**Omni-directional teaching robot base**

**Who needs it and why**
- A firm that hires robot kits to schools needs a small wheeled base that drives in any direction without turning first.
- Pupils push it, hold its wheels and run it into furniture. It changes hands every week.
- Volume: 500 a year.

**What it must do**
- Carry 1.5 kg on top, with the load's centre within 20 mm of the middle and up to 50 mm above the top.
- Reach 0.25 m/s with that load on smooth, level indoor floors.
- Run on 12 V and draw no more than 17 W while driving.
- Drive for one hour on a charge.
- Resolve wheel travel to 0.5 mm or finer.
- Detect walls and furniture on at least three sides without touching them.

**Hard use**
- Hitting a wall or table leg at full speed must neither break it nor tip it over.
- Holding any or all wheels still for a minute must do no damage.
- The depot must be able to change a wheel or the battery within ten minutes, without opening the electronics.

**What it must fit**
- Transit case: 260 mm circle, 150 mm high.
- Mass: 1.7 kg at most, without load.
- Add-ons the firm owns: three M3 feet on a 170 mm circle, 120 degrees apart.
- Chargers the firm owns: 1 A constant current, three-pin GX16 plug, angled. Charging happens with the battery in place, and the exposed charging contacts must be dead.
- Programming over USB with the Arduino tools that schools already use.

**Cost**
- Parts and labour: €400 a unit at most, with tooling spread over two years.

The designer's answer:

**1. What the floor and the pupils ask**

Base and load together are about 3 kg, or 29.4 N. That is 9.8 N on each of three wheels when level and centred, and 11.7 N on one with the load at its 20 mm limit. A pupil who tips the base can put all 29.4 N on one wheel, so I size the wheel, shaft and bracket for that. The other cases are a full-speed stop against furniture and a wheel held still.

**2. A wheel that always has a roller on the floor**

One row of four rollers covers only about 176 of 360 degrees, and the wheel would thump on its frame. I use two rows, 45 degrees apart. Each roller is 13 mm thick and 19 mm long, with a barrel that follows the 48 mm wheel circle. Rollers hand over at 22.5 degrees, 24 × sin 22.5° = 9.2 mm from a roller's middle, just inside its end. The staggered rows nest at a pitch of 12.1 mm, less than a roller's thickness.

The two rows are the same parts, one row turned over. The price is that the contact moves between 95 and 107 mm from the robot's middle, which disturbs measured turning by about 6% either way.

**3. The wheel straight on the gearmotor**

A second bearing outside each wheel would relieve the shaft. It would also add a bracket and stand in the way of wheel changes. I let the gearhead carry the wheel.

- The outer row stands 29.5 mm beyond the gearhead's boss. With 29.4 N, the 4 mm shaft is worst where its flat begins, 27.5 mm from that row: 29.4 × 27.5 / 5.2 mm³ = 155 MPa.
- The hub's bore ends on the shaft's end, so a knock on the wheel cannot drive the hub into the motor screws.

The motors lie radially, with their tails 9 mm from the middle and about 5 mm apart. They could move inward only about 3 mm before they touched.

**4. Torque to match the tyres' grip**

| Per wheel | Value |
|---|---|
| Needed to slip, at an assumed friction of 0.8 | 9.8 × 0.8 × 0.024 = 0.19 N m |
| Gearmotor, rated / peak | 0.3 / 0.48 N m |
| Unloaded speed | 120 rpm × 151 mm = 0.30 m/s |

The motor could thus slip a level-standing wheel without being overloaded. If a wheel is held, 12 V across 6.7 ohm would pass 1.8 A and heat the winding with 21 W. A resistor at each motor driver limits the current to 0.40 A, or at most 0.40² × 6.7 = 1.1 W. That leaves about (0.35 − 0.05) × 0.68 = 0.20 N m a wheel at the chopped current's mean, which may just fail to slip a tyre but can't overload a motor rated at 0.5 A.

The encoder gives 12 pulses a motor turn. Through 80:1 that is 960 a wheel turn, or 0.16 mm.

**5. A stance wide enough for a sudden stop**

With the wheels centred 101 mm out, the nearest tipping line is 47.5 mm from the middle. The loaded centre of mass is about 117 mm high and up to 10 mm off centre. Tipping must lift it √(117² + 37.5²) − 117 = 5.9 mm, which takes about 0.34 m/s. With the wheels at 90 mm the same sum gives 0.29 m/s, which leaves no margin over the robot's own speed. Along an axle the base could reach 0.30 / cos 30° = 0.35 m/s, so the control program must hold it to 0.30 m/s in every direction; that limit is still to be written. Schools load their own programs, so the bottom deck must be the backstop: the screw heads under its rim land after atan(5.6 / 39) = 8°, before the base goes over at atan(37.5 / 117) = 18°.

**6. Flat decks on posts, not a shell**

A moulded shell would protect more, but its large mould serves one part a robot. At 500 a year and €400 a unit, I choose 2 mm aluminium decks on stock brass posts. The add-ons' 170 mm circle also places the posts, and asks for decks of 180 mm. The bottom deck has that size; the two above are 190 mm across, to guard the range finders. Posts use three of the top deck's six rim holes and the add-ons take the rest. The middle and top decks are one part, the top one turned over.

Between the lower decks, 65 mm holds the motors (25 mm above the deck), the hung battery (33.8 mm with its strap) and 6.2 mm between them for the battery's tie and the cables. The upper 50 mm holds the boards, and leaves 42 mm above the charging socket for the angled plug.

**7. A battery that suits the charger**

A bare constant-current charger has no voltage limit, which lithium cells need. Ten AA NiMH cells of 1.8 Ah take it, with a thermal cut-out in the pack against overcharging. It may close again as the cells cool, and 1 A can then overheat them, so a charge control must end each charge and stay off until the plug is pulled. A diode at the socket keeps its pins dead. The pack hangs under the middle deck in a bent strap, pressed by foam and drawn against a stop by a releasable tie.

**8. Boards and range finders**

The USB controller drives two motors. An expansion board on its headers drives the third and takes the encoders and sensors. Three identical ultrasonic boards look out between the wheels. Their horns end 89.8 mm out, but sit to either side of the sensor's centre line, so their outer edges reach √(89.8² + 26.3²) = 93.6 mm. That is 3.6 mm past the edge of a 180 mm deck, but inside the upper decks' rims at 95 mm.

**9. Processes where the numbers justify them**

- **Wheel plates and rollers:** moulded. A robot needs 12 plates and 24 rollers, so small moulds pay. Plates part at the roller pins' centre plane, so the pin beds need no slides. Soft tyres are moulded over hard cores, which run on 2 mm steel pins.
- **Hubs and caps:** turned aluminium, for a true bore and a metal seat under the wheel screw.
- **Motor brackets:** cut from extruded angle, whose sharp inside corner lets the gearhead sit 1.5 mm above the foot.
- **Decks, strap and sensor brackets:** laser-cut, bent where needed, powder-coated. They need no dies of their own.

**10. Bought parts and cables**

Bought: gearmotors with encoders, battery, button, charging socket, transducers, connectors, posts, pins and screws. The power wires and flat signal cables of the two stacked boards rise through one slot in the middle deck and are tied above it. Flat cables under that deck link the range finders. None crosses a moving joint.

**11. Assembly and service**

1. Press the nuts into the inner plates, lay in rollers and pins, and screw on the outer plates.
2. Screw the motors to their brackets, fit the hubs, screw the brackets to the bottom deck and plug in the motor cables.
3. Build up the middle deck with button, socket, strap, posts and sensors, then join it to the bottom deck.
4. Fit the boards, plug in and tie the cables, and add the top deck.
5. Slide in the battery, then fit the wheels.

One cross-head screw frees a wheel. The battery's underside is 42.7 mm above the floor and the wheel's top is at 48 mm, so the front wheel comes off before the pack slides out.

**12. Check against the brief**

The charge control is not yet in the model below, and holds up its release.

- **Case:** met. 230 mm swept circle of 260 mm, 131.4 mm high over the screw heads of 150 mm.
- **Mass:** met by estimate, about 1.5 kg against 1.7 kg, with the charge control's board still to be added.
- **Load:** met for strength. At 11.7 N a wheel, the shaft sees 62 MPa and a roller pin 11.7 × 22 / 4 / 0.785 = 82 MPa. Even 15 N at a lever of 85 mm, more than the top deck can see, gives 1,275 / 72 mm³ = 18 MPa at its slot. C45 with a flat bears about 120 MPa in endless turning, a plain steel pin more, and the deck's 5052-H32 yields at about 160 MPa. The gearhead bush's life under the overhung wheel is to be tested.
- **Speed:** about 0.28 m/s if rolling drag is a tenth of the weight; to be tested. The hardest-worked wheel then needs 2/3 × 2.94 × 0.024 = 0.05 N m of its 0.20.
- **17 W:** not shown. A spin with all three motors at their rated 0.5 A, and about 0.2 A for the boards, would draw about 20 W. The drivers' limit of 0.40 A holds spins and starts to (3 × 0.40 + 0.2) × 12 = 16.8 W at 12 V, with the boards' share estimated. A fresh pack at 1.35 V a cell could give 1.4 × 13.5 = 18.9 W, so a larger resistor at each driver must lower the limit. The draw is then to be measured on a fresh pack.
- **One hour:** 1.8 Ah / 1.4 A = 1.3 h on a new pack, even with all three motors at their limit; to be tested on worn ones.
- **Travel resolution:** met, 0.16 mm against 0.5 mm.
- **Sensing:** three sides are covered. The directions over the wheels may be blind; to be tested.
- **Held wheels:** to be tested. With all three held, the base takes at most 1.4 A. A limit of 0.87 A a motor would let it reach 2.8 A, which may trip the pack's 2.6 A resettable fuse.
- **Knocks:** to be tested. The margin against tipping is thin and needs the 0.30 m/s limit, with the bottom deck as backstop. The upper decks' rims stand 95 mm out and the range finders' horns 93.6 mm, so a rim touches a wall before a horn does. Whether the rim above the horns disturbs the ranging is to be tested.
- **Add-ons:** met, on the top deck's three free rim holes, 3.4 mm wide on a 170 mm circle.
- **Charger:** three-pin socket and dead pins met; safe charging missed. The firm's angled plug is to be measured against the 42 mm above the socket. For the charge control I have still to work out how it senses a full pack, a latch that the charger feeds, so that pulling the plug resets it, and room for its board.
- **USB:** the controller's USB socket is not modelled, so room for its plug is to be tested. The board has Arduino headers, but a chip and bootloader that suit the schools' tools must still be confirmed.
- **Depot changes:** the electronics stay closed; the ten minutes are to be timed.
- **€400:** not costed. Parts, labour and moulds spread over 1,000 robots must be priced before release. The shared deck, repeated wheel parts, stock posts and sheet parts without dies serve it.

Weak spots, all open until the firm has answered:
- A drop that puts 88 N on one wheel gives about 470 MPa in the shaft and may bend it. If the base must survive such drops, it needs a thicker shaft or an outer bearing.
- The wheel plates run 0.7 mm above the floor, so higher edges catch them in sideways travel. If the schools' floors have such edges, the plates must be smaller.
- The power button is the only stop, and it sits under the top deck, with 50 − 10 = 40 mm above it for a hand from the side. A finger caught in a wheel can't wait for that, so the current limit also holds the wheel's pull to about 0.20 / 0.024 = 8 N. If 8 N is too much for the firm, the limit must be lower or the wheels guarded; if the button is too hard to reach, a stop must go on the top deck.

design.py (build123d, millimetres) builds the pieces and their assembly, and ends with product, the parts list, where each made piece names the folder of its shop programs. Its other words: bodies: what moves as one, the first standing still; joins: how the copies of a body hold; joints: a tree, each at 0 in the pose drawn; couples: gears, screws, belts and cables; rolls: how it runs on the floor; cables: drawn only; order: each copy with the way it comes from, and how far; show: about six seconds of the product at work; along: threaded on before the wire is fixed; in_place: wound, tied or threaded where it sits; carries: the load of its use; yearly: how many are made in a year; spec: the ratings, loads, sizes and flows of such a product; drives: what moves each axis; tools: tool points with their payload; unit: two parts of one bought reducer or screw. Part 1 of 2:

FILE: design.py
"""Three-wheel omni mobile base: three decks, three gearmotors with 48 mm omni wheels, three range finders."""
import math

from build123d import *


# Plan: angles run anticlockwise from wheel A, which points to -y. "Across" and "out" are measured in such a sector.
DRIVE_ANGLES = (0, 120, 240)
SENSOR_ANGLES = (60, 180, 300)
WHEEL_TURNS = (9, -15, 15)

# Decks and posts
DECK_D = 180
UPPER_DECK_D = 190  # the rims stand out past the range finders' horns
DECK_T = 2
GROUND_GAP = 8
POST_R = 85
POST_AF = 4.7
LOWER_POST_L = 35
STACK_POST_L = 30
UPPER_POST_L = 50
POST_THREAD_L = 8
STUD_L = 6
FLAT_R = 85  # the bottom deck's flats behind the wheels
M3_HOLE = 3.4
M2_HOLE = 2.4
HANGER_R = 63.5  # holes from which the sensors hang
HANGER_HOLE = 4.3  # for M4
SLOT_L, SLOT_W, SLOT_Y = 64, 18, 39
PANEL_HOLE = 16.4
PANEL_X, PANEL_Y = 36, 67.5
STRAP_HOLE_X, STRAP_OUT = 35, 10
FOOT_ROWS = (54, 69.5)  # distances out of the drive's hole rows
FOOT_HOLE_X = 9
SPARE_HOLE_X = (-18, 35)
SPARE_SLOT_X, SPARE_SLOT_OUT, SPARE_SLOT_W, SPARE_SLOT_L = -24.5, 65, 3, 8
BOTTOM_TOP = GROUND_GAP + DECK_T
MIDDLE_Z = BOTTOM_TOP + LOWER_POST_L + STACK_POST_L
MIDDLE_TOP = MIDDLE_Z + DECK_T
TOP_Z = MIDDLE_TOP + UPPER_POST_L
HEIGHT = TOP_Z + DECK_T

# Wheel: two like rows back to back, each of two plates and four rollers
WHEEL_D = 48
WHEEL_OUT = 101
AXLE_Z = WHEEL_D / 2
ROW_PITCH = 12.1
ROLLERS = 4
ROLLER_D, ROLLER_L, ROLLER_EDGE = 13, 19, 0.8
ROLLER_R = (WHEEL_D - ROLLER_D) / 2
CORE_L, CORE_D, CORE_END_D = 19.5, 6, 5.6
CORE_RIB_D, CORE_RIB_W = 7.6, 2
CORE_BORE, CORE_MOUTH = 2.2, 2.4
PIN_D, PIN_L = 2, 24
PIN_PLAY, PIN_LEAD = 0.1, 0.4  # a ramp at each end of its bed centres the pin
PLATE_D, PLATE_T = 46.6, 5
GAP_W, GAP_FLOOR, GAP_CORNER, GAP_FILLET = 20, 10.4, 12.3, 2.5  # a roller's gap in the plate
DRAFT = 1
LOBE_SCREW_R = 17.8
LOBE_HEAD_D, LOBE_HEAD_DEPTH = 4.2, 1.6
LOBE_NUT_AF, LOBE_NUT_DEPTH, LOBE_NUT_LEAD = 3.92, 2.2, 20  # the pocket grips its nut, behind a mouth of that angle
LOBE_HOLE = 2.2
RIM_W, CROWN_H, CROWN_SLOPE = 5.3, 5.8, 3  # the lobes' rounded rim; the outer plate's face rises gently from it to the hub cap
INNER_BOSS_D = 18
CORING_W, CORING_FILLET, CORING_ROOT, CORING_DEPTH, SLEEVE_D = 17.6, 2.5, 0.6, 3, 11.4
LOBE_CORING_D, LOBE_CORING_R, LOBE_CORING_DEPTH = 4, 11, 3.5
PEG_D, PEG_L, PEG_R, PEG_HOLE = 2, 2.5, 7.1, 2.2
KEY_ANGLE = 90 / ROLLERS  # the bore's flats lie so, and a row turned over stands 45 degrees on
RECESS_D, RECESS_FLOOR, RECESS_ROOT = 14.3, 2, 0.3  # takes the hub cap, or on the motor's side the hub; its floor lies so far from the seam

# Hub
HUB_D, HUB_L = 13, 12.5
SPIGOT_D, SPIGOT_AF, SPIGOT_PLAY, SPIGOT_LEAD = 8, 6.4, 0.1, 1
HUB_DRILL, HUB_UNREAMED = 3.8, 0.3  # a flat drill leaves the bore's floor, and the reamer stops short of it
HUB_THREAD_L, TAP_DRILL_L, DRILL_POINT, THREAD_MOUTH = 9, 10.5, 0.3, 3.4  # M3
SET_SCREW_AT, SET_SCREW_L = 4, 5
HUB_CHAMFER = 0.4
HUB_CAP_D, HUB_CAP_L, CUP_D, CUP_FLOOR, CAP_EDGE = 14, 4, 11, 1, 0.2
SPIGOT_L = ROW_PITCH + 2 * RECESS_FLOOR  # the screw draws the cap down on the spigot, so the plastic carries none of its preload
HUB_OUT = WHEEL_OUT - SPIGOT_L / 2 - HUB_L

# Gearmotor 22 mm, 80:1; z = 0 is its mounting face
MOTOR_OUT = 74
MOTOR_D, MOTOR_L = 22, 65
GEARHEAD_AF, GEARHEAD_L, FLANGE_T, ADAPTER_T = 19, 16, 1.5, 2
BOSS_D, BOSS_H = 9, 3.5
MOTOR_SCREW_R, MOTOR_THREAD_L = 7.5, 5
SHAFT_D, SHAFT_L, SHAFT_FLAT, SHAFT_FLAT_L, SHAFT_CHAMFER = 4, 19, 1.5, 13.5, 0.5
HUB_BORE_L = MOTOR_OUT + SHAFT_L - HUB_OUT  # the hub stops on the shaft's end, clear of the motor screws
CAN_END, CAN_WALL = 55, 1.2
RING_D, STAGE_L, CARRIER_T = 14.4, 3.5, 1.2  # pitch circle of the ring gear
STAGE_RATIOS = (5, 4, 4)  # from the motor outward
ROTOR_SHAFT_D, WINDING_D, WINDING_T, WINDING_L = 2, 18.8, 1.2, 27
ENCODER_BOARD_T, ENCODER_DISC_D, ENCODER_SLOTS = 1.2, 16, 12
POD_X, POD_Y, POD_Z = 16.5, -6, -52  # middle of the lead socket beside the can
POD_W, POD_H, POD_L = 8, 8, 16

# Brackets and battery strap
BRACKET_T, BRACKET_W, BRACKET_H, BRACKET_L, BRACKET_CORNER = 3, 31, 25.5, 26.5, 4
BRACKET_ROOT = 0.5  # inside corner of the extruded angle; the gearhead's lower flat lies 1.5 above the foot
RELIEF_W, RELIEF_AT = 10, 24.5  # a notch in the foot under the motor's can
BOSS_HOLE = BOSS_D + 0.2
BEND_R = 1.5
HANGER_OUT, HANGER_T, HANGER_BEND_R, HANGER_W, HANGER_H, HANGER_CORNER = 71, 2, 2, 48, 35, 1
HANGER_L, HANGER_NECK, HANGER_SHOULDER = 14, 22, 9.5  # the foot narrows, to clear the board spacers' nuts
FORK_W, FORK_GAP, FORK_OUT, FORK_RELIEF = 11, 5.8, 86, 2  # a tongue under the deck forks round the post, and aims the sensor
NOTCH_W, NOTCH_H = 31, 16  # passes the bus plugs
CELL_D, CELL_L, CELLS_LONG, CELLS_HIGH = 14.5, 51, 5, 2  # AA cells in their sleeve
CELL_PITCH = CELL_D - 0.1
BATTERY_L, BATTERY_H = (CELLS_LONG - 1) * CELL_PITCH + CELL_D, CELLS_HIGH * CELL_D
STRAP_T, STRAP_W, STRAP_INSIDE, STRAP_SPAN, STRAP_CORNER = 1.5, 30, 53, 82, 2
STOP_W, STOP_H = 20, 11  # the strap's floor runs on and turns up behind the pack
PAD_L, PAD_X, PAD_T, PAD_SQUEEZED = 20, 14, 5, 3.3  # two foam pads press the pack into the strap
TIE_W, TIE_T, TIE_HEAD = 3.6, 1.2, (6.2, 4.6, 6.4)  # a tie passes between the pads and draws the pack against its stop
STRAP_DEPTH = BATTERY_H + PAD_SQUEEZED

# Boards; each has its own x and y, with its underside on z = 0
BOARD_T, BOARD_HOLE, BOARD_CORNER = 1.6, 3.2, 2
CONTROLLER_L, CONTROLLER_W, CONTROLLER_Y, CONTROLLER_GAP = 90, 82, -12, 6
CONTROLLER_HOLES = ((-31, 30.5), (40.5, 31.5), (-40.5, -28), (40.5, -35))
CONTROLLER_SPARE_HOLE = (21.5, -13.5)
EXPANSION_X, EXPANSION_Y, EXPANSION_NOTCH = (-35, 34), (-22.5, 31.5), (21.5, 25.5)
STACK_GAP = 11.4
PITCH = 2.54  # Arduino shield headers: rows 48.26 apart, 4.06 between the digital strips
HEADER_END, DIGITAL_Y = 18.5, 28.5
ANALOG_Y = DIGITAL_Y - 19 * PITCH
LONG_HEADERS = ((HEADER_END - 3.5 * PITCH, DIGITAL_Y), (HEADER_END - 12.1 * PITCH, DIGITAL_Y), (HEADER_END - 10.5 * PITCH, ANALOG_Y))
SHORT_HEADER = (HEADER_END - 2.5 * PITCH, ANALOG_Y)
HEADER_W, HEADER_H, HEADER_PIN, HEADER_DEEP, HEADER_TAIL, HEADER_DRILL = 2.5, 8.5, 0.64, 6.5, 3, 1
STACK_TAIL = BOARD_T + STACK_GAP - HEADER_H + HEADER_DEEP
TERMINAL_PITCH, TERMINAL_FRONT, TERMINAL_BACK, TERMINAL_H, TERMINAL_WIRE_Z, TERMINAL_DRILL = 5, 4, 3.6, 10, 3.6, 1.3
CONTROLLER_TERMINALS = ((40.5, -12.5, 90), (40.5, 19.5, 90), (40.5, 9.5, 90), (-40.5, 35, -90))  # supply, motor A, motor B, servo supply
EXPANSION_TERMINALS = ((29.5, -1, 90), (29.5, 9, 90), (-30.5, -17, -90), (-30.5, 17, -90))  # motor C, spare motor, supply, 5 V out
CONTROLLER_JUMPERS, EXPANSION_JUMPERS, JUMPERS = (29.5, 30), (27.5, 20.5), 4
PH_PITCH, PH_W, PH_H, PH_FLOOR, PH_PLUG_W, PH_PLUG_H, PH_PIN, PH_DRILL = 2, 4.5, 6, 1.5, 3.3, 6.5, 0.5, 0.75  # JST PH
EXPANSION_SOCKETS = ((-8, 23, 0), (-19, 23, 0), (-13.5, 16.5, 0), (29.5, -13.5, 90))  # encoders A, B, C, sensor bus
SENSOR_L, SENSOR_W, SENSOR_Z, SENSOR_GAP, SENSOR_STUD, SENSOR_CORNER = 52, 33, 56, 5, 3, 0.5
SENSOR_HOLE_X, SENSOR_HOLE_Y = 19, -12.5
SENSOR_SOCKETS = ((-6, -9, 0), (6, -9, 0))
SENSOR_STRAP_X = 13.5
BUS_END = (SENSOR_STRAP_X, SENSOR_HOLE_Y, -90)  # a jumper here ends the RS-485 bus in 120 ohms
JUMPER_H = 6
TRANSDUCER_X, TRANSDUCER_Y, TRANSDUCER_PITCH, TRANSDUCER_DRILL = 18, 7.5, 10, 1.2
TRANSDUCER_D, TRANSDUCER_BASE, TRANSDUCER_NOSE_D, TRANSDUCER_L = 16.6, 2.5, 13, 8
HORN_D, HORN_MOUTH_D, HORN_THROAT_D, HORN_L = 15.4, 16.6, 9.5, 12.2
SENSOR_OUT = HANGER_OUT + SENSOR_GAP + BOARD_T

# Power button (16 mm, LA16 type) and charging socket (GX16-3)
PANEL_THREAD = 16
BEZEL_D, BEZEL_H, CAP_D, CAP_TOP, BUTTON_TRAVEL = 18, 6.5, 15, 10, 3
BARREL_L, BLOCK_D, BLOCK_END = 14, 14, 23
TAB_W, TAB_T, TAB_L = 2.8, 0.5, 6
BUTTON_TABS = ((0, 4.5), (0, 0), (0, -4.5), (4.5, 0), (-4.5, 0))  # common, normally open, normally closed, lamp minus, lamp plus
INLET_FLANGE_D, INLET_FLANGE_T, INLET_D, INLET_H, INLET_BORE, INLET_BACK = 19, 1.5, 15, 8, 13, 9
INLET_PIN_R, INLET_PIN_D, INLET_CUP_END, INLET_CUP_D, INLET_CUP_L = 3.8, 2, 15, 1, 3
DIODE_D, DIODE_L, DIODE_LEAD_D, DIODE_NECK, DIODE_TAIL = 2.7, 5.2, 0.8, 1, 2.8  # DO-41, on the socket's plus pin
DIODE_END = INLET_CUP_END + DIODE_NECK + DIODE_L + DIODE_TAIL
BATTERY_PLUG_AT, BATTERY_PLUG_L, BATTERY_PLUG_W, BATTERY_PLUG_H, BATTERY_PLUG_PITCH = (56, 0, 44), 30, 13, 9, 6
SLEEVE_OD, SLEEVE_ID, SLEEVE_L, DIODE_SLEEVE_L = 3.9, 3.3, 13, 15  # heat-shrink over the solder joints

# By thread: pan heads across and high (ISO 7045; M4: JIS B 1111), nuts across flats and high (ISO 4032), tap drills
PAN_HEADS = {2: (4, 1.6), 3: (5.6, 2.4), 4: (7, 2.6)}
NUTS = {2: (4, 1.6), 3: (5.5, 2.4)}
M3_DRILL, M4_DRILL = 2.5, 3.3
HANGER_SCREW_L = 6
SIGNAL_D, POWER_D = 1, 1.6
GRIP = 0.04  # interference of contacts, plugs and sleeves

UP = (Align.CENTER, Align.CENTER, Align.MIN)
DOWN = (Align.CENTER, Align.CENTER, Align.MAX)
OVER = Rot(180, 0, 0)


def plan(angle, across, out):
    """The x and y of a point in the sector at that angle."""
    c, s = math.cos(math.radians(angle)), math.sin(math.radians(angle))
    return across * c + out * s, across * s - out * c


def radial(angle, out, z):
    """A frame whose z points outward and whose y points up."""
    return Rot(0, 0, angle) * Pos(0, -out, z) * Rot(90, 0, 0)


def point(place, x=0, y=0, z=0):
    return (place * Pos(x, y, z)).position


def way(place, x=0, y=0, z=1):
    return point(place, x, y, z) - point(place)


def row_of(place, count, pitch):
    """The x and y of a connector's pins; place is its middle and, if it is turned, its angle."""
    x, y, angle = (*place, 0)[:3]
    c, s = math.cos(math.radians(angle)), math.sin(math.radians(angle))
    return [(x + (k - (count - 1) / 2) * pitch * c, y + (k - (count - 1) / 2) * pitch * s) for k in range(count)]


BOARD_SCREWS = [(-x, CONTROLLER_Y - y) for x, y in CONTROLLER_HOLES]  # the controller lies turned half round


# ---------------------------------------------------------------- decks and brackets

def make_bottom_deck():
    with BuildPart() as deck:
        with BuildSketch():
            Circle(DECK_D / 2)
            with PolarLocations(FLAT_R, len(DRIVE_ANGLES), -90):
                Rectangle(DECK_D, DECK_D, align=(Align.MIN, Align.CENTER), mode=Mode.SUBTRACT)
            with Locations(*[Location(plan(a, SPARE_SLOT_X, SPARE_SLOT_OUT), a) for a in DRIVE_ANGLES]):
                RectangleRounded(SPARE_SLOT_W, SPARE_SLOT_L, 0.5, mode=Mode.SUBTRACT)
        extrude(amount=DECK_T)
        with Locations(*[plan(a, 0, POST_R) for a in SENSOR_ANGLES]):
            Hole(M3_HOLE / 2)
        with Locations(*[plan(a, x, out) for a in DRIVE_ANGLES for x in (-FOOT_HOLE_X, FOOT_HOLE_X, *SPARE_HOLE_X) for out in FOOT_ROWS]):
            Hole(M3_HOLE / 2)
        with Locations(*[plan(DRIVE_ANGLES[1], side * STRAP_HOLE_X, STRAP_OUT) for side in (-1, 1)]):  # spare
            Hole(M3_HOLE / 2)
    return deck.part


def make_upper_deck():
    """The middle deck; turned over, it is the top deck."""
    with BuildPart() as deck:
        with BuildSketch():
            Circle(UPPER_DECK_D / 2)
            with Locations((0, SLOT_Y)):
                SlotOverall(SLOT_L, SLOT_W, mode=Mode.SUBTRACT)
        extrude(amount=DECK_T)
        with Locations(*[plan(a, 0, POST_R) for a in DRIVE_ANGLES + SENSOR_ANGLES]):
            Hole(M3_HOLE / 2)
        with Locations(*[plan(a, 0, HANGER_R) for a in (0, *SENSOR_ANGLES)]):
            Hole(HANGER_HOLE / 2)
        with Locations((-PANEL_X, PANEL_Y), (PANEL_X, PANEL_Y)):
            Hole(PANEL_HOLE / 2)
        with Locations((-STRAP_HOLE_X, -STRAP_OUT), (STRAP_HOLE_X, -STRAP_OUT), *BOARD_SCREWS):
            Hole(M3_HOLE / 2)
    return deck.part


def make_motor_bracket():
    """Cut from extruded aluminium angle; the foot lies on z = 0 and runs to +y from the outer face."""
    with BuildPart() as bracket:
        with BuildSketch(Plane.YZ) as section:
            Polygon((0, 0), (BRACKET_L, 0), (BRACKET_L, BRACKET_T), (BRACKET_T, BRACKET_T), (BRACKET_T, BRACKET_H), (0, BRACKET_H), align=None)
            fillet(section.vertices().sort_by_distance((BRACKET_T, BRACKET_T, 0))[0], BRACKET_ROOT)
        extrude(amount=BRACKET_W / 2, both=True)
        fillet(bracket.edges().filter_by(Axis.Y).group_by(Axis.Z)[-1] + bracket.edges().filter_by(Axis.Z).group_by(Axis.Y)[-1], BRACKET_CORNER)
        with BuildSketch():
            with Locations((0, BRACKET_L)):
                SlotCenterToCenter(2 * (BRACKET_L - RELIEF_AT), RELIEF_W, rotation=90)
        extrude(amount=BRACKET_T, mode=Mode.SUBTRACT)
        with BuildSketch(Plane.XZ):
            with Locations((0, AXLE_Z - BOTTOM_TOP)):
                Circle(BOSS_HOLE / 2)
                with PolarLocations(MOTOR_SCREW_R, 3, 90):
                    Circle(M2_HOLE / 2)
        extrude(amount=-BRACKET_T, mode=Mode.SUBTRACT)
        with Locations(*[(x, y, BRACKET_T) for x, y in FOOT_THREADS]):
            Hole(1.5, BRACKET_T)  # M3
    return bracket.part


FOOT_THREADS = [(side * FOOT_HOLE_X, MOTOR_OUT + BRACKET_T - out) for side in (-1, 1) for out in FOOT_ROWS]
SPACER_THREADS = [(side * SENSOR_HOLE_X, SENSOR_Z + SENSOR_HOLE_Y - MIDDLE_Z) for side in (-1, 1)]


def hanger_foot():
    """What stays flat under the deck: the foot, and the forked tongue between the legs."""
    tangent, tip = HANGER_BEND_R + HANGER_T, HANGER_OUT - FORK_OUT
    with BuildSketch(mode=Mode.PRIVATE) as foot:
        with Locations((0, tangent)):
            Rectangle(HANGER_W, HANGER_SHOULDER - tangent, align=(Align.CENTER, Align.MIN))
            Rectangle(HANGER_NECK, HANGER_L - tangent, align=(Align.CENTER, Align.MIN))
            Rectangle(FORK_W, tangent - tip, align=(Align.CENTER, Align.MAX))
            with GridLocations(FORK_W + FORK_RELIEF, 1, 2, 1):
                Circle(FORK_RELIEF / 2, mode=Mode.SUBTRACT)
        with Locations((0, tip)):
            SlotCenterToCenter(2 * (FORK_OUT - POST_R + 1), FORK_GAP, rotation=90, mode=Mode.SUBTRACT)
        fillet(foot.vertices().filter_by_position(Axis.Y, HANGER_SHOULDER - 0.1, HANGER_L + 0.1) + foot.vertices().group_by(Axis.Y)[0], HANGER_CORNER)
    return foot.sketch


def make_sensor_bracket():
    """It hangs from z = 0; the foot runs to +y from the legs' outer face."""
    tangent, inside = HANGER_BEND_R + HANGER_T, FORK_W / 2 + FORK_RELIEF
    with BuildPart() as bracket:
        with BuildSketch(Plane.YZ.offset(inside)) as section:
            Polygon((0, 0), (0, -HANGER_H), (HANGER_T, -HANGER_H), (HANGER_T, -HANGER_T), (tangent + 1, -HANGER_T), (tangent + 1, 0), align=None)
            fillet(section.vertices().sort_by_distance((HANGER_T, -HANGER_T, 0))[0], HANGER_BEND_R)
            fillet(section.vertices().sort_by_distance((0, 0, 0))[0], tangent)
        extrude(amount=HANGER_W / 2 - inside)
        mirror(about=Plane.YZ)
        with BuildSketch(Plane.XZ):
            with Locations((0, -HANGER_H)):
                Rectangle(NOTCH_W, 2 * NOTCH_H)
            with Locations(*SPACER_THREADS):
                Circle(1.5)  # M3
        extrude(amount=-HANGER_T, mode=Mode.SUBTRACT)
        fillet(bracket.edges().filter_by(Axis.Y).filter_by_position(Axis.Z, -HANGER_H, NOTCH_H - HANGER_H + 0.1), HANGER_CORNER)
        extrude(hanger_foot(), amount=HANGER_T, dir=(0, 0, -1))
        with Locations((0, HANGER_OUT - HANGER_R)):
            Hole(2, HANGER_T)  # M4
    return bracket.part


def make_battery_strap():
    """A hat section that hangs from z = 0, with a stop for the pack at +y."""
    inner, outer, floor = STRAP_INSIDE / 2, STRAP_INSIDE / 2 + STRAP_T, -STRAP_DEPTH - STRAP_T
    stop, top = BATTERY_L / 2, STOP_H - STRAP_DEPTH
    with BuildPart() as strap:
        with BuildSketch(Plane.XZ) as section:
            Polygon((0, floor), (outer, floor), (outer, -STRAP_T), (STRAP_SPAN / 2, -STRAP_T), (STRAP_SPAN / 2, 0), (inner, 0), (inner, -STRAP_DEPTH), (0, -STRAP_DEPTH), align=None)
            for corner, radius in (((inner, -STRAP_DEPTH), BEND_R), ((outer, -STRAP_T), BEND_R), ((outer, floor), BEND_R + STRAP_T), ((inner, 0), BEND_R + STRAP_T)):
                fillet(section.vertices().sort_by_distance((*corner, 0))[0], radius)
        extrude(amount=STRAP_W / 2, both=True)
        fillet(strap.edges().filter_by(Axis.Z).group_by(Axis.X)[-1], STRAP_CORNER)
        with Locations((STRAP_HOLE_X, 0)):
            Hole(M3_HOLE / 2, STRAP_T)
        with BuildSketch(Plane.YZ) as tongue:
            Polygon((0, floor), (stop + STRAP_T, floor), (stop + STRAP_T, top), (stop, top), (stop, -STRAP_DEPTH), (0, -STRAP_DEPTH), align=None)
            for corner, radius in (((stop, -STRAP_DEPTH), BEND_R), ((stop + STRAP_T, floor), BEND_R + STRAP_T)):
                fillet(tongue.vertices().sort_by_distance((*corner, 0))[0], radius)
        extrude(amount=STOP_W / 2)
        fillet([strap.edges().filter_by(Axis.Y).sort_by_distance((STOP_W / 2, stop, top))[0],
                strap.edges().filter_by(Axis.Z).sort_by_distance((STOP_W / 2, STRAP_W / 2, floor))[0]], STRAP_CORNER)
        mirror(about=Plane.YZ)
    return strap.part


# ---------------------------------------------------------------- wheel and hub

def two_flats(d, across, angle=0):
    """A round section with two flats that run along angle."""
    with BuildSketch(mode=Mode.PRIVATE) as section:
        Circle(d / 2)
        Rectangle(2 * d, across, rotation=angle, mode=Mode.INTERSECT)
    return section.sketch


def plate_body(outer):
    """A cross of four lobes on x and y, with the rollers' gaps between; the seam is on z = 0. The outer plate is crowned round a recess, the inner has a boss."""
    height, shoulder = CROWN_H if outer else ROW_PITCH / 2, (PLATE_D / 2 - RIM_W, PLATE_T)
    root, mouth = (RECESS_D / 2, RECESS_FLOOR), (RECESS_D / 2 + (CROWN_H - RECESS_FLOOR) * math.tan(math.radians(DRAFT)), CROWN_H)
    with BuildPart(mode=Mode.PRIVATE) as plate:
        with BuildSketch(Plane.XZ) as section:
            with BuildLine():
                if outer:
                    Polyline((PLATE_D / 2, 0), (0, 0), (0, RECESS_FLOOR), root, mouth)
                    side = TangentArc(mouth, shoulder, tangent=(1, -math.tan(math.radians(CROWN_SLOPE))))
                else:
                    side = Polyline((PLATE_D / 2, 0), (0, 0), (0, height), (INNER_BOSS_D / 2 - 0.3, height), (INNER_BOSS_D / 2, PLATE_T), shoulder)
                TangentArc(shoulder, (PLATE_D / 2, 0), tangent=side % 1)
            make_face()
            if outer:
                fillet(section.vertices().sort_by_distance((*root, 0))[0], RECESS_ROOT)
        revolve(axis=Axis.Z)
        with BuildSketch(mode=Mode.PRIVATE) as gap:
            with BuildLine():
                Polyline((GAP_CORNER, GAP_W / 2), (PLATE_D, GAP_W / 2), (PLATE_D, -GAP_W / 2), (GAP_CORNER, -GAP_W / 2))
                ThreePointArc((GAP_CORNER, -GAP_W / 2), (GAP_FLOOR, 0), (GAP_CORNER, GAP_W / 2))
            make_face()
            fillet(gap.vertices().group_by(Axis.X)[0], GAP_FILLET)
        cutter = extrude(gap.sketch, amount=height, dir=(0, 0, 1), taper=-DRAFT, mode=Mode.PRIVATE)
        with PolarLocations(0, ROLLERS, 180 / ROLLERS):
            add(cutter, mode=Mode.SUBTRACT)
    return plate.part


def pin_bed():
    """Half a pin's seat along y, with a ramp at each end."""
    r, end = (PIN_D + PIN_PLAY) / 2, (PIN_L + 3 * PIN_PLAY) / 2
    with BuildPart(mode=Mode.PRIVATE) as bed:
        with BuildSketch(Plane.YZ):
            Polygon((0, 0), (end + PIN_LEAD, 0), (end, 1.5 * PIN_LEAD), (end, PIN_D), (0, PIN_D), align=None)
            mirror(about=Plane.YZ)
        extrude(amount=PIN_D, both=True)
        Cylinder(r, 2 * PIN_L, rotation=(90, 0, 0), mode=Mode.INTERSECT)
    return bed.part


def plate_hollows(outer):
    """What is cored from the seam side: bore, pin beds, screw holes, and a pocket in each lobe (outer plate) or a ring pocket (inner plate)."""
    bed = pin_bed()
    key_angle, bore_l = (KEY_ANGLE, RECESS_FLOOR) if outer else (-KEY_ANGLE, ROW_PITCH / 2)
    with BuildPart(mode=Mode.PRIVATE) as hollows:
        if outer:
            with PolarLocations(LOBE_CORING_R, ROLLERS):
                Cone(LOBE_CORING_D / 2, LOBE_CORING_D / 2 - 0.1, LOBE_CORING_DEPTH, align=UP)
        else:
            with BuildSketch():
                RectangleRounded(CORING_W, CORING_W, CORING_FILLET, rotation=180 / ROLLERS)
            extrude(amount=CORING_DEPTH, taper=2 * DRAFT)
            Cone(SLEEVE_D / 2, SLEEVE_D / 2 + 0.1, CORING_DEPTH, align=UP, mode=Mode.SUBTRACT)
        fillet(hollows.edges().group_by(Axis.Z)[-1], CORING_ROOT)
        shrink = 2 * bore_l * math.tan(math.radians(DRAFT / 2))
        bore = two_flats(SPIGOT_D + SPIGOT_PLAY + shrink, SPIGOT_AF + SPIGOT_PLAY + shrink, key_angle)
        extrude(bore, amount=bore_l, dir=(0, 0, 1), taper=DRAFT / 2)
        with PolarLocations(ROLLER_R, ROLLERS, 180 / ROLLERS):
            add(bed)
        with PolarLocations(LOBE_SCREW_R, ROLLERS):
            Cylinder(LOBE_HOLE / 2, PLATE_T - LOBE_HEAD_DEPTH, align=UP)
    return hollows.part


def make_outer_plate():
    with BuildPart() as plate:
        add(plate_body(outer=True))
        add(plate_hollows(outer=True), mode=Mode.SUBTRACT)
        with Locations((0, 0, PLATE_T - LOBE_HEAD_DEPTH)), PolarLocations(LOBE_SCREW_R, ROLLERS):
            Cone(LOBE_HEAD_D / 2, LOBE_HEAD_D / 2 + 0.05, LOBE_HEAD_DEPTH + 0.5, align=UP, mode=Mode.SUBTRACT)
    return plate.part


def make_inner_plate():
    """It holds the nuts, and has two pegs and two holes that locate it on the other row; the hub cap keeps both rows on the hub."""
    with BuildPart() as plate:
        add(plate_body(outer=False))
        add(plate_hollows(outer=False), mode=Mode.SUBTRACT)
        for height, angle in ((0, DRAFT), (NUTS[2][1], LOBE_NUT_LEAD)):
            with BuildSketch(Plane.XY.offset(PLATE_T - LOBE_NUT_DEPTH + height)):
                with PolarLocations(LOBE_SCREW_R, ROLLERS):
                    RegularPolygon(LOBE_NUT_AF / 2, 6, major_radius=False, rotation=30)
            extrude(amount=LOBE_NUT_DEPTH - height + 0.5, taper=-angle, mode=Mode.SUBTRACT)
        with Locations((0, 0, ROW_PITCH / 2)):
            with PolarLocations(PEG_R, 2, -KEY_ANGLE + 45):
                Cylinder(PEG_D / 2, PEG_L, align=UP)
            with PolarLocations(PEG_R, 2, -KEY_ANGLE - 45):
                Hole(PEG_HOLE / 2, ROW_PITCH / 2)
        chamfer(plate.edges().group_by(Axis.Z)[-1], 0.3)
    return plate.part


def make_roller_core():
    """A hard sleeve with a rib that keys the tyre; both halves taper from the middle."""
    with BuildPart() as core:
        with BuildSketch(Plane.XZ):
            Polygon((CORE_BORE / 2, 0), (CORE_RIB_D / 2, 0), (CORE_RIB_D / 2 - 0.1, CORE_RIB_W / 2), (CORE_D / 2, CORE_RIB_W / 2 + 0.5),
                    (CORE_END_D / 2, CORE_L / 2), (CORE_MOUTH / 2, CORE_L / 2), align=None)
        revolve(axis=Axis.Z)
        mirror(about=Plane.XY)
    return core.part


def roller_barrel():
    """The roller's outside, an arc of the wheel's own circle."""
    end = math.sqrt((WHEEL_D / 2) ** 2 - (ROLLER_L / 2) ** 2) - ROLLER_R
    with BuildPart(mode=Mode.PRIVATE) as barrel:
        with BuildSketch(Plane.XZ) as section:
            with BuildLine():
                Polyline((end, ROLLER_L / 2), (0, ROLLER_L / 2), (0, -ROLLER_L / 2), (end, -ROLLER_L / 2))
                ThreePointArc((end, -ROLLER_L / 2), (ROLLER_D / 2, 0), (end, ROLLER_L / 2))
            make_face()
            fillet(section.vertices().group_by(Axis.X)[-1], ROLLER_EDGE)
        revolve(axis=Axis.Z)
    return barrel.part


def make_roller_tyre():
    core = make_roller_core()
    with BuildPart() as tyre:
        add(roller_barrel())
        add(core, mode=Mode.SUBTRACT)
        Cylinder(CORE_MOUTH, CORE_L, mode=Mode.SUBTRACT)
    return tyre.part


def make_hub():
    """The motor's end is on z = 0; the set screw and one flat face +y."""
    length, c, reamed = HUB_L + SPIGOT_L, HUB_CHAMFER, HUB_BORE_L - HUB_UNREAMED
    with BuildPart() as hub:
        with BuildSketch(Plane.XZ):
            Polygon((SHAFT_D / 2 + c, 0), (HUB_D / 2 - c, 0), (HUB_D / 2, c), (HUB_D / 2, HUB_L - c), (HUB_D / 2 - c, HUB_L), (SPIGOT_D / 2, HUB_L),
                    (SPIGOT_D / 2, length - SPIGOT_LEAD), (SPIGOT_D / 2 - SPIGOT_LEAD, length), (THREAD_MOUTH / 2, length), (1.5, length + 1.5 - THREAD_MOUTH / 2),
                    (1.5, length - HUB_THREAD_L), (M3_DRILL / 2, length - HUB_THREAD_L), (M3_DRILL / 2, length - TAP_DRILL_L), (0, length - TAP_DRILL_L - DRILL_POINT * M3_DRILL),
                    (0, HUB_BORE_L), (HUB_DRILL / 2, HUB_BORE_L), (HUB_DRILL / 2, reamed), (SHAFT_D / 2, reamed), (SHAFT_D / 2, c), align=None)
        revolve(axis=Axis.Z)
        with Locations(*[(0, side * (SPIGOT_AF + SPIGOT_D) / 2, HUB_L) for side in (-1, 1)]):
            Box(SPIGOT_D, SPIGOT_D, SPIGOT_L, align=UP, mode=Mode.SUBTRACT)
        with Locations(Location((0, 0, SET_SCREW_AT), (-90, 0, 0))):
            Cylinder(1.5, HUB_D, align=UP, mode=Mode.SUBTRACT)  # M3
    return hub.part


def make_hub_cap():
    """A cup that lies flush in the wheel's recess; its back, on z = 0, seats on the hub's spigot, and the screw's head lies sunk in it."""
    with BuildPart() as cap:
        Cylinder(HUB_CAP_D / 2, HUB_CAP_L, align=UP)
        chamfer(cap.edges().group_by(Axis.Z)[0], HUB_CHAMFER)
        chamfer(cap.edges().group_by(Axis.Z)[-1], CAP_EDGE)
        with Locations((0, 0, HUB_CAP_L)):
            CounterBoreHole(M3_HOLE / 2, CUP_D / 2, HUB_CAP_L - CUP_FLOOR)
    return cap.part


# ---------------------------------------------------------------- gearmotor, one bought unit

def gearhead_section():
    with BuildSketch(mode=Mode.PRIVATE) as section:
        Circle(MOTOR_D / 2)
        Rectangle(GEARHEAD_AF, GEARHEAD_AF, mode=Mode.INTERSECT)
    return section.sketch


def make_gearhead_flange():
    with BuildPart() as flange:
        extrude(gearhead_section(), amount=FLANGE_T, dir=(0, 0, -1))
        Cylinder(BOSS_D / 2, BOSS_H, align=UP)
        chamfer(flange.edges().group_by(Axis.Z)[-1], 0.5)
        Hole(SHAFT_D / 2 + 0.02)
        with PolarLocations(MOTOR_SCREW_R, 3, 90):
            Hole(1)  # M2
    return flange.part


def make_gearhead():
    """The housing is the ring gear of all three stages."""
    with BuildPart() as housing:
        extrude(Pos(0, 0, -FLANGE_T) * gearhead_section(), amount=GEARHEAD_L - FLANGE_T, dir=(0, 0, -1))
        with Locations((0, 0, -GEARHEAD_L)):
            Cylinder(RING_D / 2 + 0.05, len(STAGE_RATIOS) * STAGE_L, align=UP, mode=Mode.SUBTRACT)  # teeth at their pitch circle
        Hole(SHAFT_D / 2 + 0.02)
        with PolarLocations(MOTOR_SCREW_R, 3, 90):
            Hole(1, MOTOR_THREAD_L)  # M2
    return housing.part


def sun_d(stage):
    return RING_D / (STAGE_RATIOS[stage] - 1)


def planet_stage(stage):
    """A carrier with its three planets, and the next stage's sun; teeth at their pitch circles"""
    z, planet = -GEARHEAD_L + stage * STAGE_L, (RING_D - sun_d(stage)) / 2
    with BuildPart(mode=Mode.PRIVATE) as carrier:
        with Locations((0, 0, z + STAGE_L - 0.05)):
            Cylinder(RING_D / 2 - 0.6, CARRIER_T, align=DOWN)
            if stage + 1 < len(STAGE_RATIOS):
                Cylinder(sun_d(stage + 1) / 2 - 0.05, STAGE_L - CARRIER_T - 0.1, align=UP)
        with Locations((0, 0, z + 0.05)), PolarLocations((RING_D - planet) / 2, 3):
            Cylinder(planet / 2, STAGE_L - CARRIER_T - 0.3, align=UP)
            Cylinder(0.75, STAGE_L - CARRIER_T, align=UP)
    return carrier.part


def make_first_stage():
    with BuildPart() as stage:
        add(planet_stage(0))
    return stage.part


def make_second_stage():
    with BuildPart() as stage:
        add(planet_stage(1))
    return stage.part


def make_output_shaft():
    back = GEARHEAD_L - len(STAGE_RATIOS) * STAGE_L + CARRIER_T / 2
    with BuildPart() as shaft:
        add(planet_stage(2))
        with Locations((0, 0, -back)):
            Cylinder(SHAFT_D / 2 - 0.01, back + SHAFT_L, align=UP)
        chamfer(shaft.edges().group_by(Axis.Z)[-1], SHAFT_CHAMFER)
        with Locations((0, SHAFT_FLAT + SHAFT_D / 2, SHAFT_L)):
            Box(SHAFT_D, SHAFT_D, SHAFT_FLAT_L, align=DOWN, mode=Mode.SUBTRACT)
    return shaft.part


def make_motor_can():
    """Steel can, adapter plate and the fixed magnet inside the winding."""
    front = -GEARHEAD_L - ADAPTER_T
    with BuildPart() as can:
        with Locations((0, 0, front)):
            Cylinder(MOTOR_D / 2, CAN_END + front, align=DOWN)
        fillet(can.edges().group_by(Axis.Z)[-1], 0.5)
        extrude(Pos(0, 0, front) * gearhead_section(), amount=ADAPTER_T, dir=(0, 0, 1))
        with Locations((0, 0, front - 2)):
            Cylinder(MOTOR_D / 2 - CAN_WALL, CAN_END + front - 4, align=DOWN, mode=Mode.SUBTRACT)
            Cylinder(WINDING_D / 2 - WINDING_T - 0.4, WINDING_L - 1.5, align=DOWN)
        Hole(ROTOR_SHAFT_D / 2 + 0.02)
    return can.part


def make_motor_rotor():
    """Pinion, shaft, cup winding, commutator and the encoder's slotted disc."""
    cup, disc = -GEARHEAD_L - ADAPTER_T - 3, -CAN_END - ENCODER_BOARD_T - 3
    with BuildPart() as rotor:
        with Locations((0, 0, cup)):
            Cylinder(WINDING_D / 2, WINDING_L, align=DOWN)
            Cylinder(WINDING_D / 2 - WINDING_T, WINDING_L - 1.5, align=DOWN, mode=Mode.SUBTRACT)
        with Locations((0, 0, cup - WINDING_L)):
            Cylinder(2.5, 4.5, align=DOWN)
        with Locations((0, 0, -GEARHEAD_L + 0.05)):
            Cylinder(sun_d(0) / 2 - 0.05, STAGE_L - CARRIER_T - 0.2, align=UP)
            Cylinder(ROTOR_SHAFT_D / 2, MOTOR_L - GEARHEAD_L - 3, align=DOWN)
        with BuildSketch(Plane.XY.offset(disc)):
            Circle(ENCODER_DISC_D / 2)
            with PolarLocations(ENCODER_DISC_D / 2, ENCODER_SLOTS):
                Rectangle(5, 1.8, mode=Mode.SUBTRACT)
        extrude(amount=-0.6)
    return rotor.part


def make_encoder_board():
    with BuildPart() as board:
        with Locations((0, 0, -CAN_END)):
            Cylinder(MOTOR_D / 2, ENCODER_BOARD_T, align=DOWN)
        with Locations((0, ENCODER_DISC_D / 2 - 0.5, -CAN_END - ENCODER_BOARD_T)):  # the two-phase light barrier
            Box(4.5, 3.6, 6, align=DOWN)
        with Locations((0, 0, -CAN_END - ENCODER_BOARD_T - 2.5)):
            Cylinder(ENCODER_DISC_D / 2 + 0.4, 1.6, align=DOWN, mode=Mode.SUBTRACT)
        Hole(ROTOR_SHAFT_D)
    return board.part


def make_encoder_cap():
    """The cap, with the six-way lead socket at its side."""
    front = -CAN_END - ENCODER_BOARD_T
    with BuildPart() as cap:
        with Locations((0, 0, front)):
            Cylinder(MOTOR_D / 2, MOTOR_L + front, align=DOWN)
        fillet(cap.edges().group_by(Axis.Z)[0], 1)
        with Locations((POD_X, POD_Y, POD_Z)):
            Box(POD_W, POD_H, POD_L)
        with Locations((POD_X - POD_W, POD_Y + 1, front)):
            Box(POD_W + 1, POD_H - 2, 3, align=DOWN)
        with Locations((0, 0, front)):
            Cylinder(MOTOR_D / 2 - 1, MOTOR_L + front - 1, align=DOWN, mode=Mode.SUBTRACT)
        with Locations(POD_SEAT):
            add(plug_room(6), mode=Mode.SUBTRACT)
    return cap.part


POD_SEAT = Pos(POD_X, POD_Y + POD_H / 2 - PH_H + PH_FLOOR, POD_Z) * Rot(-90, 0, 0) * Rot(0, 0, 90)


# ---------------------------------------------------------------- boards

def shield_pins():
    return [p for h in LONG_HEADERS for p in row_of(h, 8, PITCH)] + row_of(SHORT_HEADER, 6, PITCH)


def jumper_pins(place):
    return [(x, y + side * PITCH / 2) for x, y in row_of(place, JUMPERS, PITCH) for side in (-1, 1)]


def make_controller_board():
    with BuildPart() as board:
        with BuildSketch():
            RectangleRounded(CONTROLLER_L, CONTROLLER_W, BOARD_CORNER)
        extrude(amount=BOARD_T)
        with Locations(*CONTROLLER_HOLES, CONTROLLER_SPARE_HOLE):
            Hole(BOARD_HOLE / 2)
        with Locations(*shield_pins(), *jumper_pins(CONTROLLER_JUMPERS)):
            Hole(HEADER_DRILL / 2)
        with Locations(*[p for t in CONTROLLER_TERMINALS for p in row_of(t, 2, TERMINAL_PITCH)]):
            Hole(TERMINAL_DRILL / 2)
    return board.part


def make_expansion_board():
    (x0, x1), (y0, y1), (nx, ny) = EXPANSION_X, EXPANSION_Y, EXPANSION_NOTCH
    with BuildPart() as board:
        with BuildSketch() as outline:
            Polygon((x0, y0), (x1, y0), (x1, ny), (nx, ny), (nx, y1), (x0, y1), align=None)
            fillet(outline.vertices(), BOARD_CORNER / 2)
        extrude(amount=BOARD_T)
        with Locations(*shield_pins(), *jumper_pins(EXPANSION_JUMPERS)):
            Hole(HEADER_DRILL / 2)
        with Locations(*[p for t in EXPANSION_TERMINALS for p in row_of(t, 2, TERMINAL_PITCH)]):
            Hole(TERMINAL_DRILL / 2)
        with Locations(*[p for s in EXPANSION_SOCKETS for p in row_of(s, 4, PH_PITCH)]):
            Hole(PH_DRILL / 2)
    return board.part


def make_sensor_board():
    """The chips and sockets are on top; the transducers stand on the underside, which faces out."""
    with BuildPart() as board:
        with BuildSketch():
            RectangleRounded(SENSOR_L, SENSOR_W, SENSOR_CORNER)
        extrude(amount=BOARD_T)
        with Locations((-SENSOR_HOLE_X, SENSOR_HOLE_Y), (SENSOR_HOLE_X, SENSOR_HOLE_Y)):
            Hole(BOARD_HOLE / 2)
        with Locations(*[p for side in (-1, 1) for p in row_of((side * TRANSDUCER_X, TRANSDUCER_Y, 90), 2, TRANSDUCER_PITCH)]):
            Hole(TRANSDUCER_DRILL / 2)
        with Locations(*[p for s in SENSOR_SOCKETS for p in row_of(s, 4, PH_PITCH)]):
            Hole(PH_DRILL / 2)
        with Locations(*row_of(BUS_END, 2, PITCH)):
            Hole(HEADER_DRILL / 2)
    return board.part


# ---------------------------------------------------------------- bought electrical parts

def make_header_strip(ways):
    with BuildPart() as strip:
        Box(ways * PITCH, HEADER_W, HEADER_H, align=UP)
        with Locations((0, 0, HEADER_H)), GridLocations(PITCH, 1, ways, 1):
            Box(HEADER_PIN - GRIP, HEADER_PIN, HEADER_H, align=DOWN, mode=Mode.SUBTRACT)
            Box(1.4, 1.4, 0.5, align=DOWN, mode=Mode.SUBTRACT)
    return strip.part


def make_header_pins(ways, tail):
    with BuildPart() as pins:
        with Locations((0, 0, -tail)), GridLocations(PITCH, 1, ways, 1):
            Box(HEADER_PIN, HEADER_PIN, tail + HEADER_H - HEADER_DEEP, align=UP)
    return pins.part


def make_jumper_block():
    """A 2 x 4 header with its four shunts on."""
    with BuildPart() as block:
        Box(JUMPERS * PITCH, 2 * PITCH, PITCH, align=UP)
        with GridLocations(PITCH, 1, JUMPERS, 1):
            Box(PITCH - 0.3, 2 * PITCH - 0.2, HEADER_H, align=UP)
        with GridLocations(PITCH, PITCH, JUMPERS, 2):
            Box(HEADER_PIN, HEADER_PIN, HEADER_TAIL, align=DOWN)
    return block.part


def make_bus_end_header():
    with BuildPart() as header:
        Box(2 * PITCH, HEADER_W, PITCH, align=UP)
        with Locations((0, 0, -HEADER_TAIL)), GridLocations(PITCH, 1, 2, 1):
            Box(HEADER_PIN, HEADER_PIN, HEADER_TAIL + HEADER_H, align=UP)
    return header.part


def make_bus_end_jumper():
    with BuildPart() as jumper:
        Box(2 * PITCH - 0.2, HEADER_W, JUMPER_H, align=UP)
        with GridLocations(PITCH, 1, 2, 1):
            Box(HEADER_PIN - GRIP, HEADER_PIN, JUMPER_H, align=UP, mode=Mode.SUBTRACT)
            Box(1.4, 1.4, 0.5, align=UP, mode=Mode.SUBTRACT)
    return jumper.part


def make_terminal_block():
    """Two poles; the wires enter from -y."""
    with BuildPart() as housing:
        with BuildSketch(Plane.YZ):
            Polygon((-TERMINAL_FRONT, 0), (TERMINAL_BACK, 0), (TERMINAL_BACK, 6.4), (TERMINAL_BACK - 0.4, TERMINAL_H), (1.4 - TERMINAL_FRONT, TERMINAL_H), (-TERMINAL_FRONT, 6.4), align=None)
        extrude(amount=TERMINAL_PITCH, both=True)
        with GridLocations(TERMINAL_PITCH, 1, 2, 1):
            with Locations((0, -0.8, 1.2)):
                Box(3.8, 6.4, 5.2, align=UP, mode=Mode.SUBTRACT)
            with Locations((0, 0, 6)):
                Cylinder(1.9, TERMINAL_H, align=UP, mode=Mode.SUBTRACT)
            Cylinder(0.55, 4, mode=Mode.SUBTRACT)
    return housing.part


def make_terminal_clamps():
    with BuildPart() as clamps:
        with GridLocations(TERMINAL_PITCH, 1, 2, 1):
            with Locations((0, 0, 1.2)):
                Box(3.8, 4.8, 5.2, align=UP)
                Cylinder(0.5, 4.7, align=DOWN)
            with Locations((0, 0, TERMINAL_WIRE_Z)):
                Box(2.4, 6, 3.2, mode=Mode.SUBTRACT)
            with Locations((0, 0, 6.4)):
                Cylinder(1.8, 2.6, align=UP)
            with Locations((0, 0, 9)):
                Box(4, 0.6, 1.6, mode=Mode.SUBTRACT)
    return clamps.part


def plug_room(ways, grip=0):
    """The body of a PH plug, with the rib that keys it."""
    with BuildPart(mode=Mode.PRIVATE) as room:
        Box(ways * PH_PITCH + 0.8 + grip, PH_PLUG_W + grip, PH_PLUG_H, align=UP)
        with Locations((0, -PH_W / 4, 0)):
            Box(3, PH_W / 2, PH_PLUG_H, align=UP)
    return room.part


def make_lead_plug(ways):
    with BuildPart() as plug:
        add(plug_room(ways, GRIP))
        with Locations((0, 0, PH_PLUG_H)):
            Box(ways * PH_PITCH + 1.8, PH_PLUG_W, 1, align=DOWN)
            with GridLocations(PH_PITCH, 1, ways, 1):
                Box(1.7, 1.7, 2, align=DOWN, mode=Mode.SUBTRACT)
    return plug.part


def make_lead_socket():
    with BuildPart() as socket:
        Box(5 * PH_PITCH - 0.1, PH_W, PH_H, align=UP)
        with Locations((0, 0, PH_FLOOR)):
            add(plug_room(4), mode=Mode.SUBTRACT)
        with GridLocations(PH_PITCH, 1, 4, 1):
            Box(PH_PIN - GRIP, PH_PIN, PH_FLOOR, align=UP, mode=Mode.SUBTRACT)
    return socket.part


def make_socket_pins():
    with BuildPart() as pins:
        with Locations((0, 0, -HEADER_TAIL)), GridLocations(PH_PITCH, 1, 4, 1):
            Box(PH_PIN, PH_PIN, HEADER_TAIL + PH_FLOOR, align=UP)
    return pins.part


def make_transducer():
    with BuildPart() as can:
        Cylinder(TRANSDUCER_D / 2, TRANSDUCER_BASE, align=UP)
        Cylinder(TRANSDUCER_NOSE_D / 2, TRANSDUCER_L, align=UP)
        with BuildSketch(Plane.XY.offset(TRANSDUCER_L)):  # the mesh
            with GridLocations(1.3, 1.3, 7, 7):
                Rectangle(0.9, 0.9)
            Circle(HORN_THROAT_D / 2 - 0.2, mode=Mode.INTERSECT)
        extrude(amount=-0.6, mode=Mode.SUBTRACT)
        with GridLocations(1, TRANSDUCER_PITCH, 1, 2):
            Cylinder(0.5, HEADER_TAIL, align=DOWN)
    return can.part


def make_transducer_horn():
    with BuildPart() as horn:
        with BuildSketch(Plane.XZ):
            Polygon((TRANSDUCER_NOSE_D / 2, TRANSDUCER_BASE), (HORN_D / 2, TRANSDUCER_BASE), (HORN_D / 2, TRANSDUCER_L), (HORN_MOUTH_D / 2, HORN_L), (HORN_MOUTH_D / 2 - 1, HORN_L),
                    (HORN_THROAT_D / 2, TRANSDUCER_L + 0.6), (HORN_THROAT_D / 2, TRANSDUCER_L), (TRANSDUCER_NOSE_D / 2, TRANSDUCER_L), align=None)
        revolve(axis=Axis.Z)
    return horn.part


def make_battery():
    """Ten cells along x in a shrink sleeve; its top is on z = 0."""
    with BuildPart() as pack:
        with Locations((0, 0, -BATTERY_H / 2)):
            Box(CELL_L - 1, CELLS_LONG * CELL_D - 3, BATTERY_H - 3)
            fillet(pack.edges().filter_by(Axis.X), CELL_D / 2)
        cell = Cylinder(CELL_D / 2, CELL_L, rotation=(0, 90, 0), mode=Mode.PRIVATE)
        cell = cell.fillet(BEND_R, cell.edges().filter_by(GeomType.CIRCLE))
        with Locations(*[(0, (k - (CELLS_LONG - 1) / 2) * CELL_PITCH, z) for k in range(CELLS_LONG) for z in (-CELL_D / 2, CELL_D / 2 - BATTERY_H)]):
            add(cell)
    return pack.part


def make_battery_pad():
    """Drawn at its free thickness; the cells sink into it."""
    with BuildPart() as pad:
        Box(PAD_L, STRAP_W, PAD_T, align=DOWN)
    return pad.part


def make_battery_tie():
    """Drawn tight round the pack's length and the strap's floor and stop; the deck's underside is on z = 0."""
    end, top, floor = BATTERY_L / 2, -PAD_SQUEEZED, -STRAP_DEPTH - STRAP_T
    with BuildPart() as tie:
        with BuildSketch(Plane.YZ) as loop:
            Polygon((-end, top), (-end, -STRAP_DEPTH), (-STRAP_W / 2, floor), (end + STRAP_T, floor), (end + STRAP_T, STOP_H - STRAP_DEPTH), (end, top), align=None)
            for corner, radius in (((-end, top), CELL_D / 2), ((-end, -STRAP_DEPTH), CELL_D / 2), ((end, top), CELL_D / 2), ((end + STRAP_T, floor), BEND_R + STRAP_T)):
                fillet(loop.vertices().sort_by_distance((*corner, 0))[0], radius)
            inside = loop.face()
            offset(amount=TIE_T)
            add(inside, mode=Mode.SUBTRACT)
        extrude(amount=TIE_W / 2, both=True)
        with Locations((0, -end, top - BATTERY_H / 2)):
            Box(*TIE_HEAD, align=(Align.CENTER, Align.MAX, Align.CENTER))
    return tie.part

def make_battery_plug():
    """Both halves mated, with the latch on top; the wires run along y."""
    with BuildPart() as plug:
        Box(BATTERY_PLUG_W, BATTERY_PLUG_L, BATTERY_PLUG_H)
        fillet(plug.edges().filter_by(Axis.Y), 2)
        with Locations((0, BATTERY_PLUG_L / 6, 0)):
            Box(BATTERY_PLUG_W + 1.6, BATTERY_PLUG_L / 3, BATTERY_PLUG_H + 1.6)
        with Locations((0, 0, BATTERY_PLUG_H / 2)):
            Box(4, BATTERY_PLUG_L / 2, 2.5, align=UP)
        with GridLocations(BATTERY_PLUG_PITCH, BATTERY_PLUG_L, 2, 2):
            Cylinder(2, 6, rotation=(90, 0, 0), mode=Mode.SUBTRACT)
    return plug.part


def make_button_body():
    """The bezel seats on z = 0."""
    with BuildPart() as body:
        Cylinder(BEZEL_D / 2, BEZEL_H, align=UP)
        fillet(body.edges().group_by(Axis.Z)[-1], 0.5)
        Cylinder(PANEL_THREAD / 2, BARREL_L, align=DOWN)
        Cylinder(BLOCK_D / 2, BLOCK_END, align=DOWN)
        with Locations(*[(x, y, -BLOCK_END) for x, y in BUTTON_TABS]):
            Box(TAB_W, TAB_T, TAB_L, align=DOWN)
        with Locations((0, 0, BEZEL_H)):
            Hole(CAP_D / 2 + 0.1, BEZEL_H - 1)
    return body.part


def make_button_cap():
    with BuildPart() as cap:
        with Locations((0, 0, CAP_TOP)):
            Cylinder(CAP_D / 2, CAP_TOP - BUTTON_TRAVEL - 1, align=DOWN)
        fillet(cap.edges().group_by(Axis.Z)[-1], 0.6)
    return cap.part


def make_button_nut():
    with BuildPart() as nut:
        with BuildSketch(Plane.XY.offset(-DECK_T)):
            Circle(9.75)
            with PolarLocations(10.1, 16):
                Circle(0.9, mode=Mode.SUBTRACT)
            Circle(PANEL_THREAD / 2, mode=Mode.SUBTRACT)
        extrude(amount=-5)
    return nut.part


def make_inlet_shell():
    """GX16; the flange seats on z = 0."""
    with BuildPart() as shell:
        Cylinder(INLET_FLANGE_D / 2, INLET_FLANGE_T, align=UP)
        chamfer(shell.edges().group_by(Axis.Z)[-1], 0.4)
        Cylinder(INLET_D / 2, INLET_H, align=UP)
        Cylinder(PANEL_THREAD / 2, INLET_BACK, align=DOWN)
        with BuildSketch(Plane.XZ):  # the plug's thread, as rings
            with Locations(*[(INLET_D / 2, INLET_H - k) for k in range(1, 6)]):
                Rectangle(0.5, 0.5, rotation=45)
        revolve(axis=Axis.Z, mode=Mode.SUBTRACT)
        Hole(INLET_BORE / 2)
        with Locations((0, INLET_BORE / 2 - 0.2, 1)):  # the key
            Cylinder(0.7, INLET_H - 1.5, align=UP)
    return shell.part


def make_inlet_insert():
    with BuildPart() as insert:
        with Locations((0, 0, 1)):
            Cylinder((INLET_BORE + GRIP) / 2, INLET_BACK + 2, align=DOWN)
        with PolarLocations(INLET_PIN_R, 3, -90):
            Hole((INLET_PIN_D - GRIP) / 2)
    return insert.part


def make_inlet_pins():
    with BuildPart() as pins:
        with Locations((0, 0, -INLET_CUP_END)), PolarLocations(INLET_PIN_R, 3, -90):
            Cylinder(INLET_PIN_D / 2, INLET_CUP_END + INLET_H - 1.5, align=UP)
        fillet(pins.edges().group_by(Axis.Z)[-1], 0.7)
        with Locations((0, 0, -INLET_CUP_END)), PolarLocations(INLET_PIN_R, 3, -90):
            Cylinder(INLET_CUP_D / 2, INLET_CUP_L, align=UP, mode=Mode.SUBTRACT)
    return pins.part


def make_charging_diode():
    """The anode's lead stands in a solder cup whose mouth is on z = 0."""
    with BuildPart() as diode:
        with Locations((0, 0, -DIODE_NECK)):
            Cylinder(DIODE_D / 2, DIODE_L, align=DOWN)
        with Locations((0, 0, INLET_CUP_L)):
            Cylinder(DIODE_LEAD_D / 2, INLET_CUP_L + DIODE_END - INLET_CUP_END, align=DOWN)
    return diode.part


def make_inlet_nut():
    with BuildPart() as nut:
        with BuildSketch(Plane.XY.offset(-DECK_T)):
            RegularPolygon(INLET_FLANGE_D / 2, 6, major_radius=False, rotation=30)
            Circle(PANEL_THREAD / 2, mode=Mode.SUBTRACT)
        extrude(amount=-3)
    return nut.part


def make_shrink_sleeve(on_tab):
    """Shrunk onto a flat tab or a round pin, and onto the wires below it."""
    held = TAB_L if on_tab else INLET_CUP_END - INLET_BACK - 1
    with BuildPart() as sleeve:
        Cylinder(SLEEVE_OD / 2, SLEEVE_L, align=DOWN)
        with Locations((0, 0, -held)):
            Cylinder(SLEEVE_ID / 2, SLEEVE_L, align=DOWN, mode=Mode.SUBTRACT)
        if on_tab:
            Box(TAB_W - GRIP, TAB_T - GRIP, held, align=DOWN, mode=Mode.SUBTRACT)
        else:
            Hole((INLET_PIN_D - GRIP) / 2)
    return sleeve.part


def make_diode_sleeve():
    """Shrunk onto the diode; it covers the solder cup above and the wires' joint below."""
    with BuildPart() as sleeve:
        Cylinder(SLEEVE_OD / 2, DIODE_SLEEVE_L, align=DOWN)
        with Locations((0, 0, INLET_BACK + 1 + DIODE_TAIL - DIODE_END)):
            Cylinder(SLEEVE_ID / 2, DIODE_SLEEVE_L, align=DOWN, mode=Mode.SUBTRACT)
        Hole((DIODE_D - GRIP) / 2)
    return sleeve.part


def make_tie(wide, thick):
    """Drawn closed round a bundle along z, with its tail cut off."""
    with BuildPart() as tie:
        with BuildSketch():
            RectangleRounded(wide + 1.6, thick + 1.6, thick / 2 + 0.75)
            RectangleRounded(wide, thick, thick / 2 - 0.05, mode=Mode.SUBTRACT)
        extrude(amount=1.25, both=True)
        with Locations((0, thick / 2 + 2.2, 0)):
            Box(4.5, 3.6, 4.5)
    return tie.part


# ---------------------------------------------------------------- bought fasteners

def make_screw(d, length):
    """Pan head with a cross recess."""
    head, high = PAN_HEADS[d]
    with BuildPart() as screw:
        with BuildSketch(Plane.XZ):
            with BuildLine():
                Polyline((0.28 * head, high), (0, high), (0, -length), (0.38 * d, -length), (d / 2, 0.12 * d - length), (d / 2, 0), (head / 2, 0), (head / 2, 0.42 * high))
                RadiusArc((head / 2, 0.42 * high), (0.28 * head, high), -0.3 * head)
            make_face()
        revolve(axis=Axis.Z)
        for side in (Plane.XZ, Plane.YZ):
            with BuildSketch(side):
                Polygon((-0.1 * head, 0.3 * high), (0.1 * head, 0.3 * high), (0.27 * head, high), (-0.27 * head, high), align=None)
            extrude(amount=0.06 * head, both=True, mode=Mode.SUBTRACT)
    return screw.part
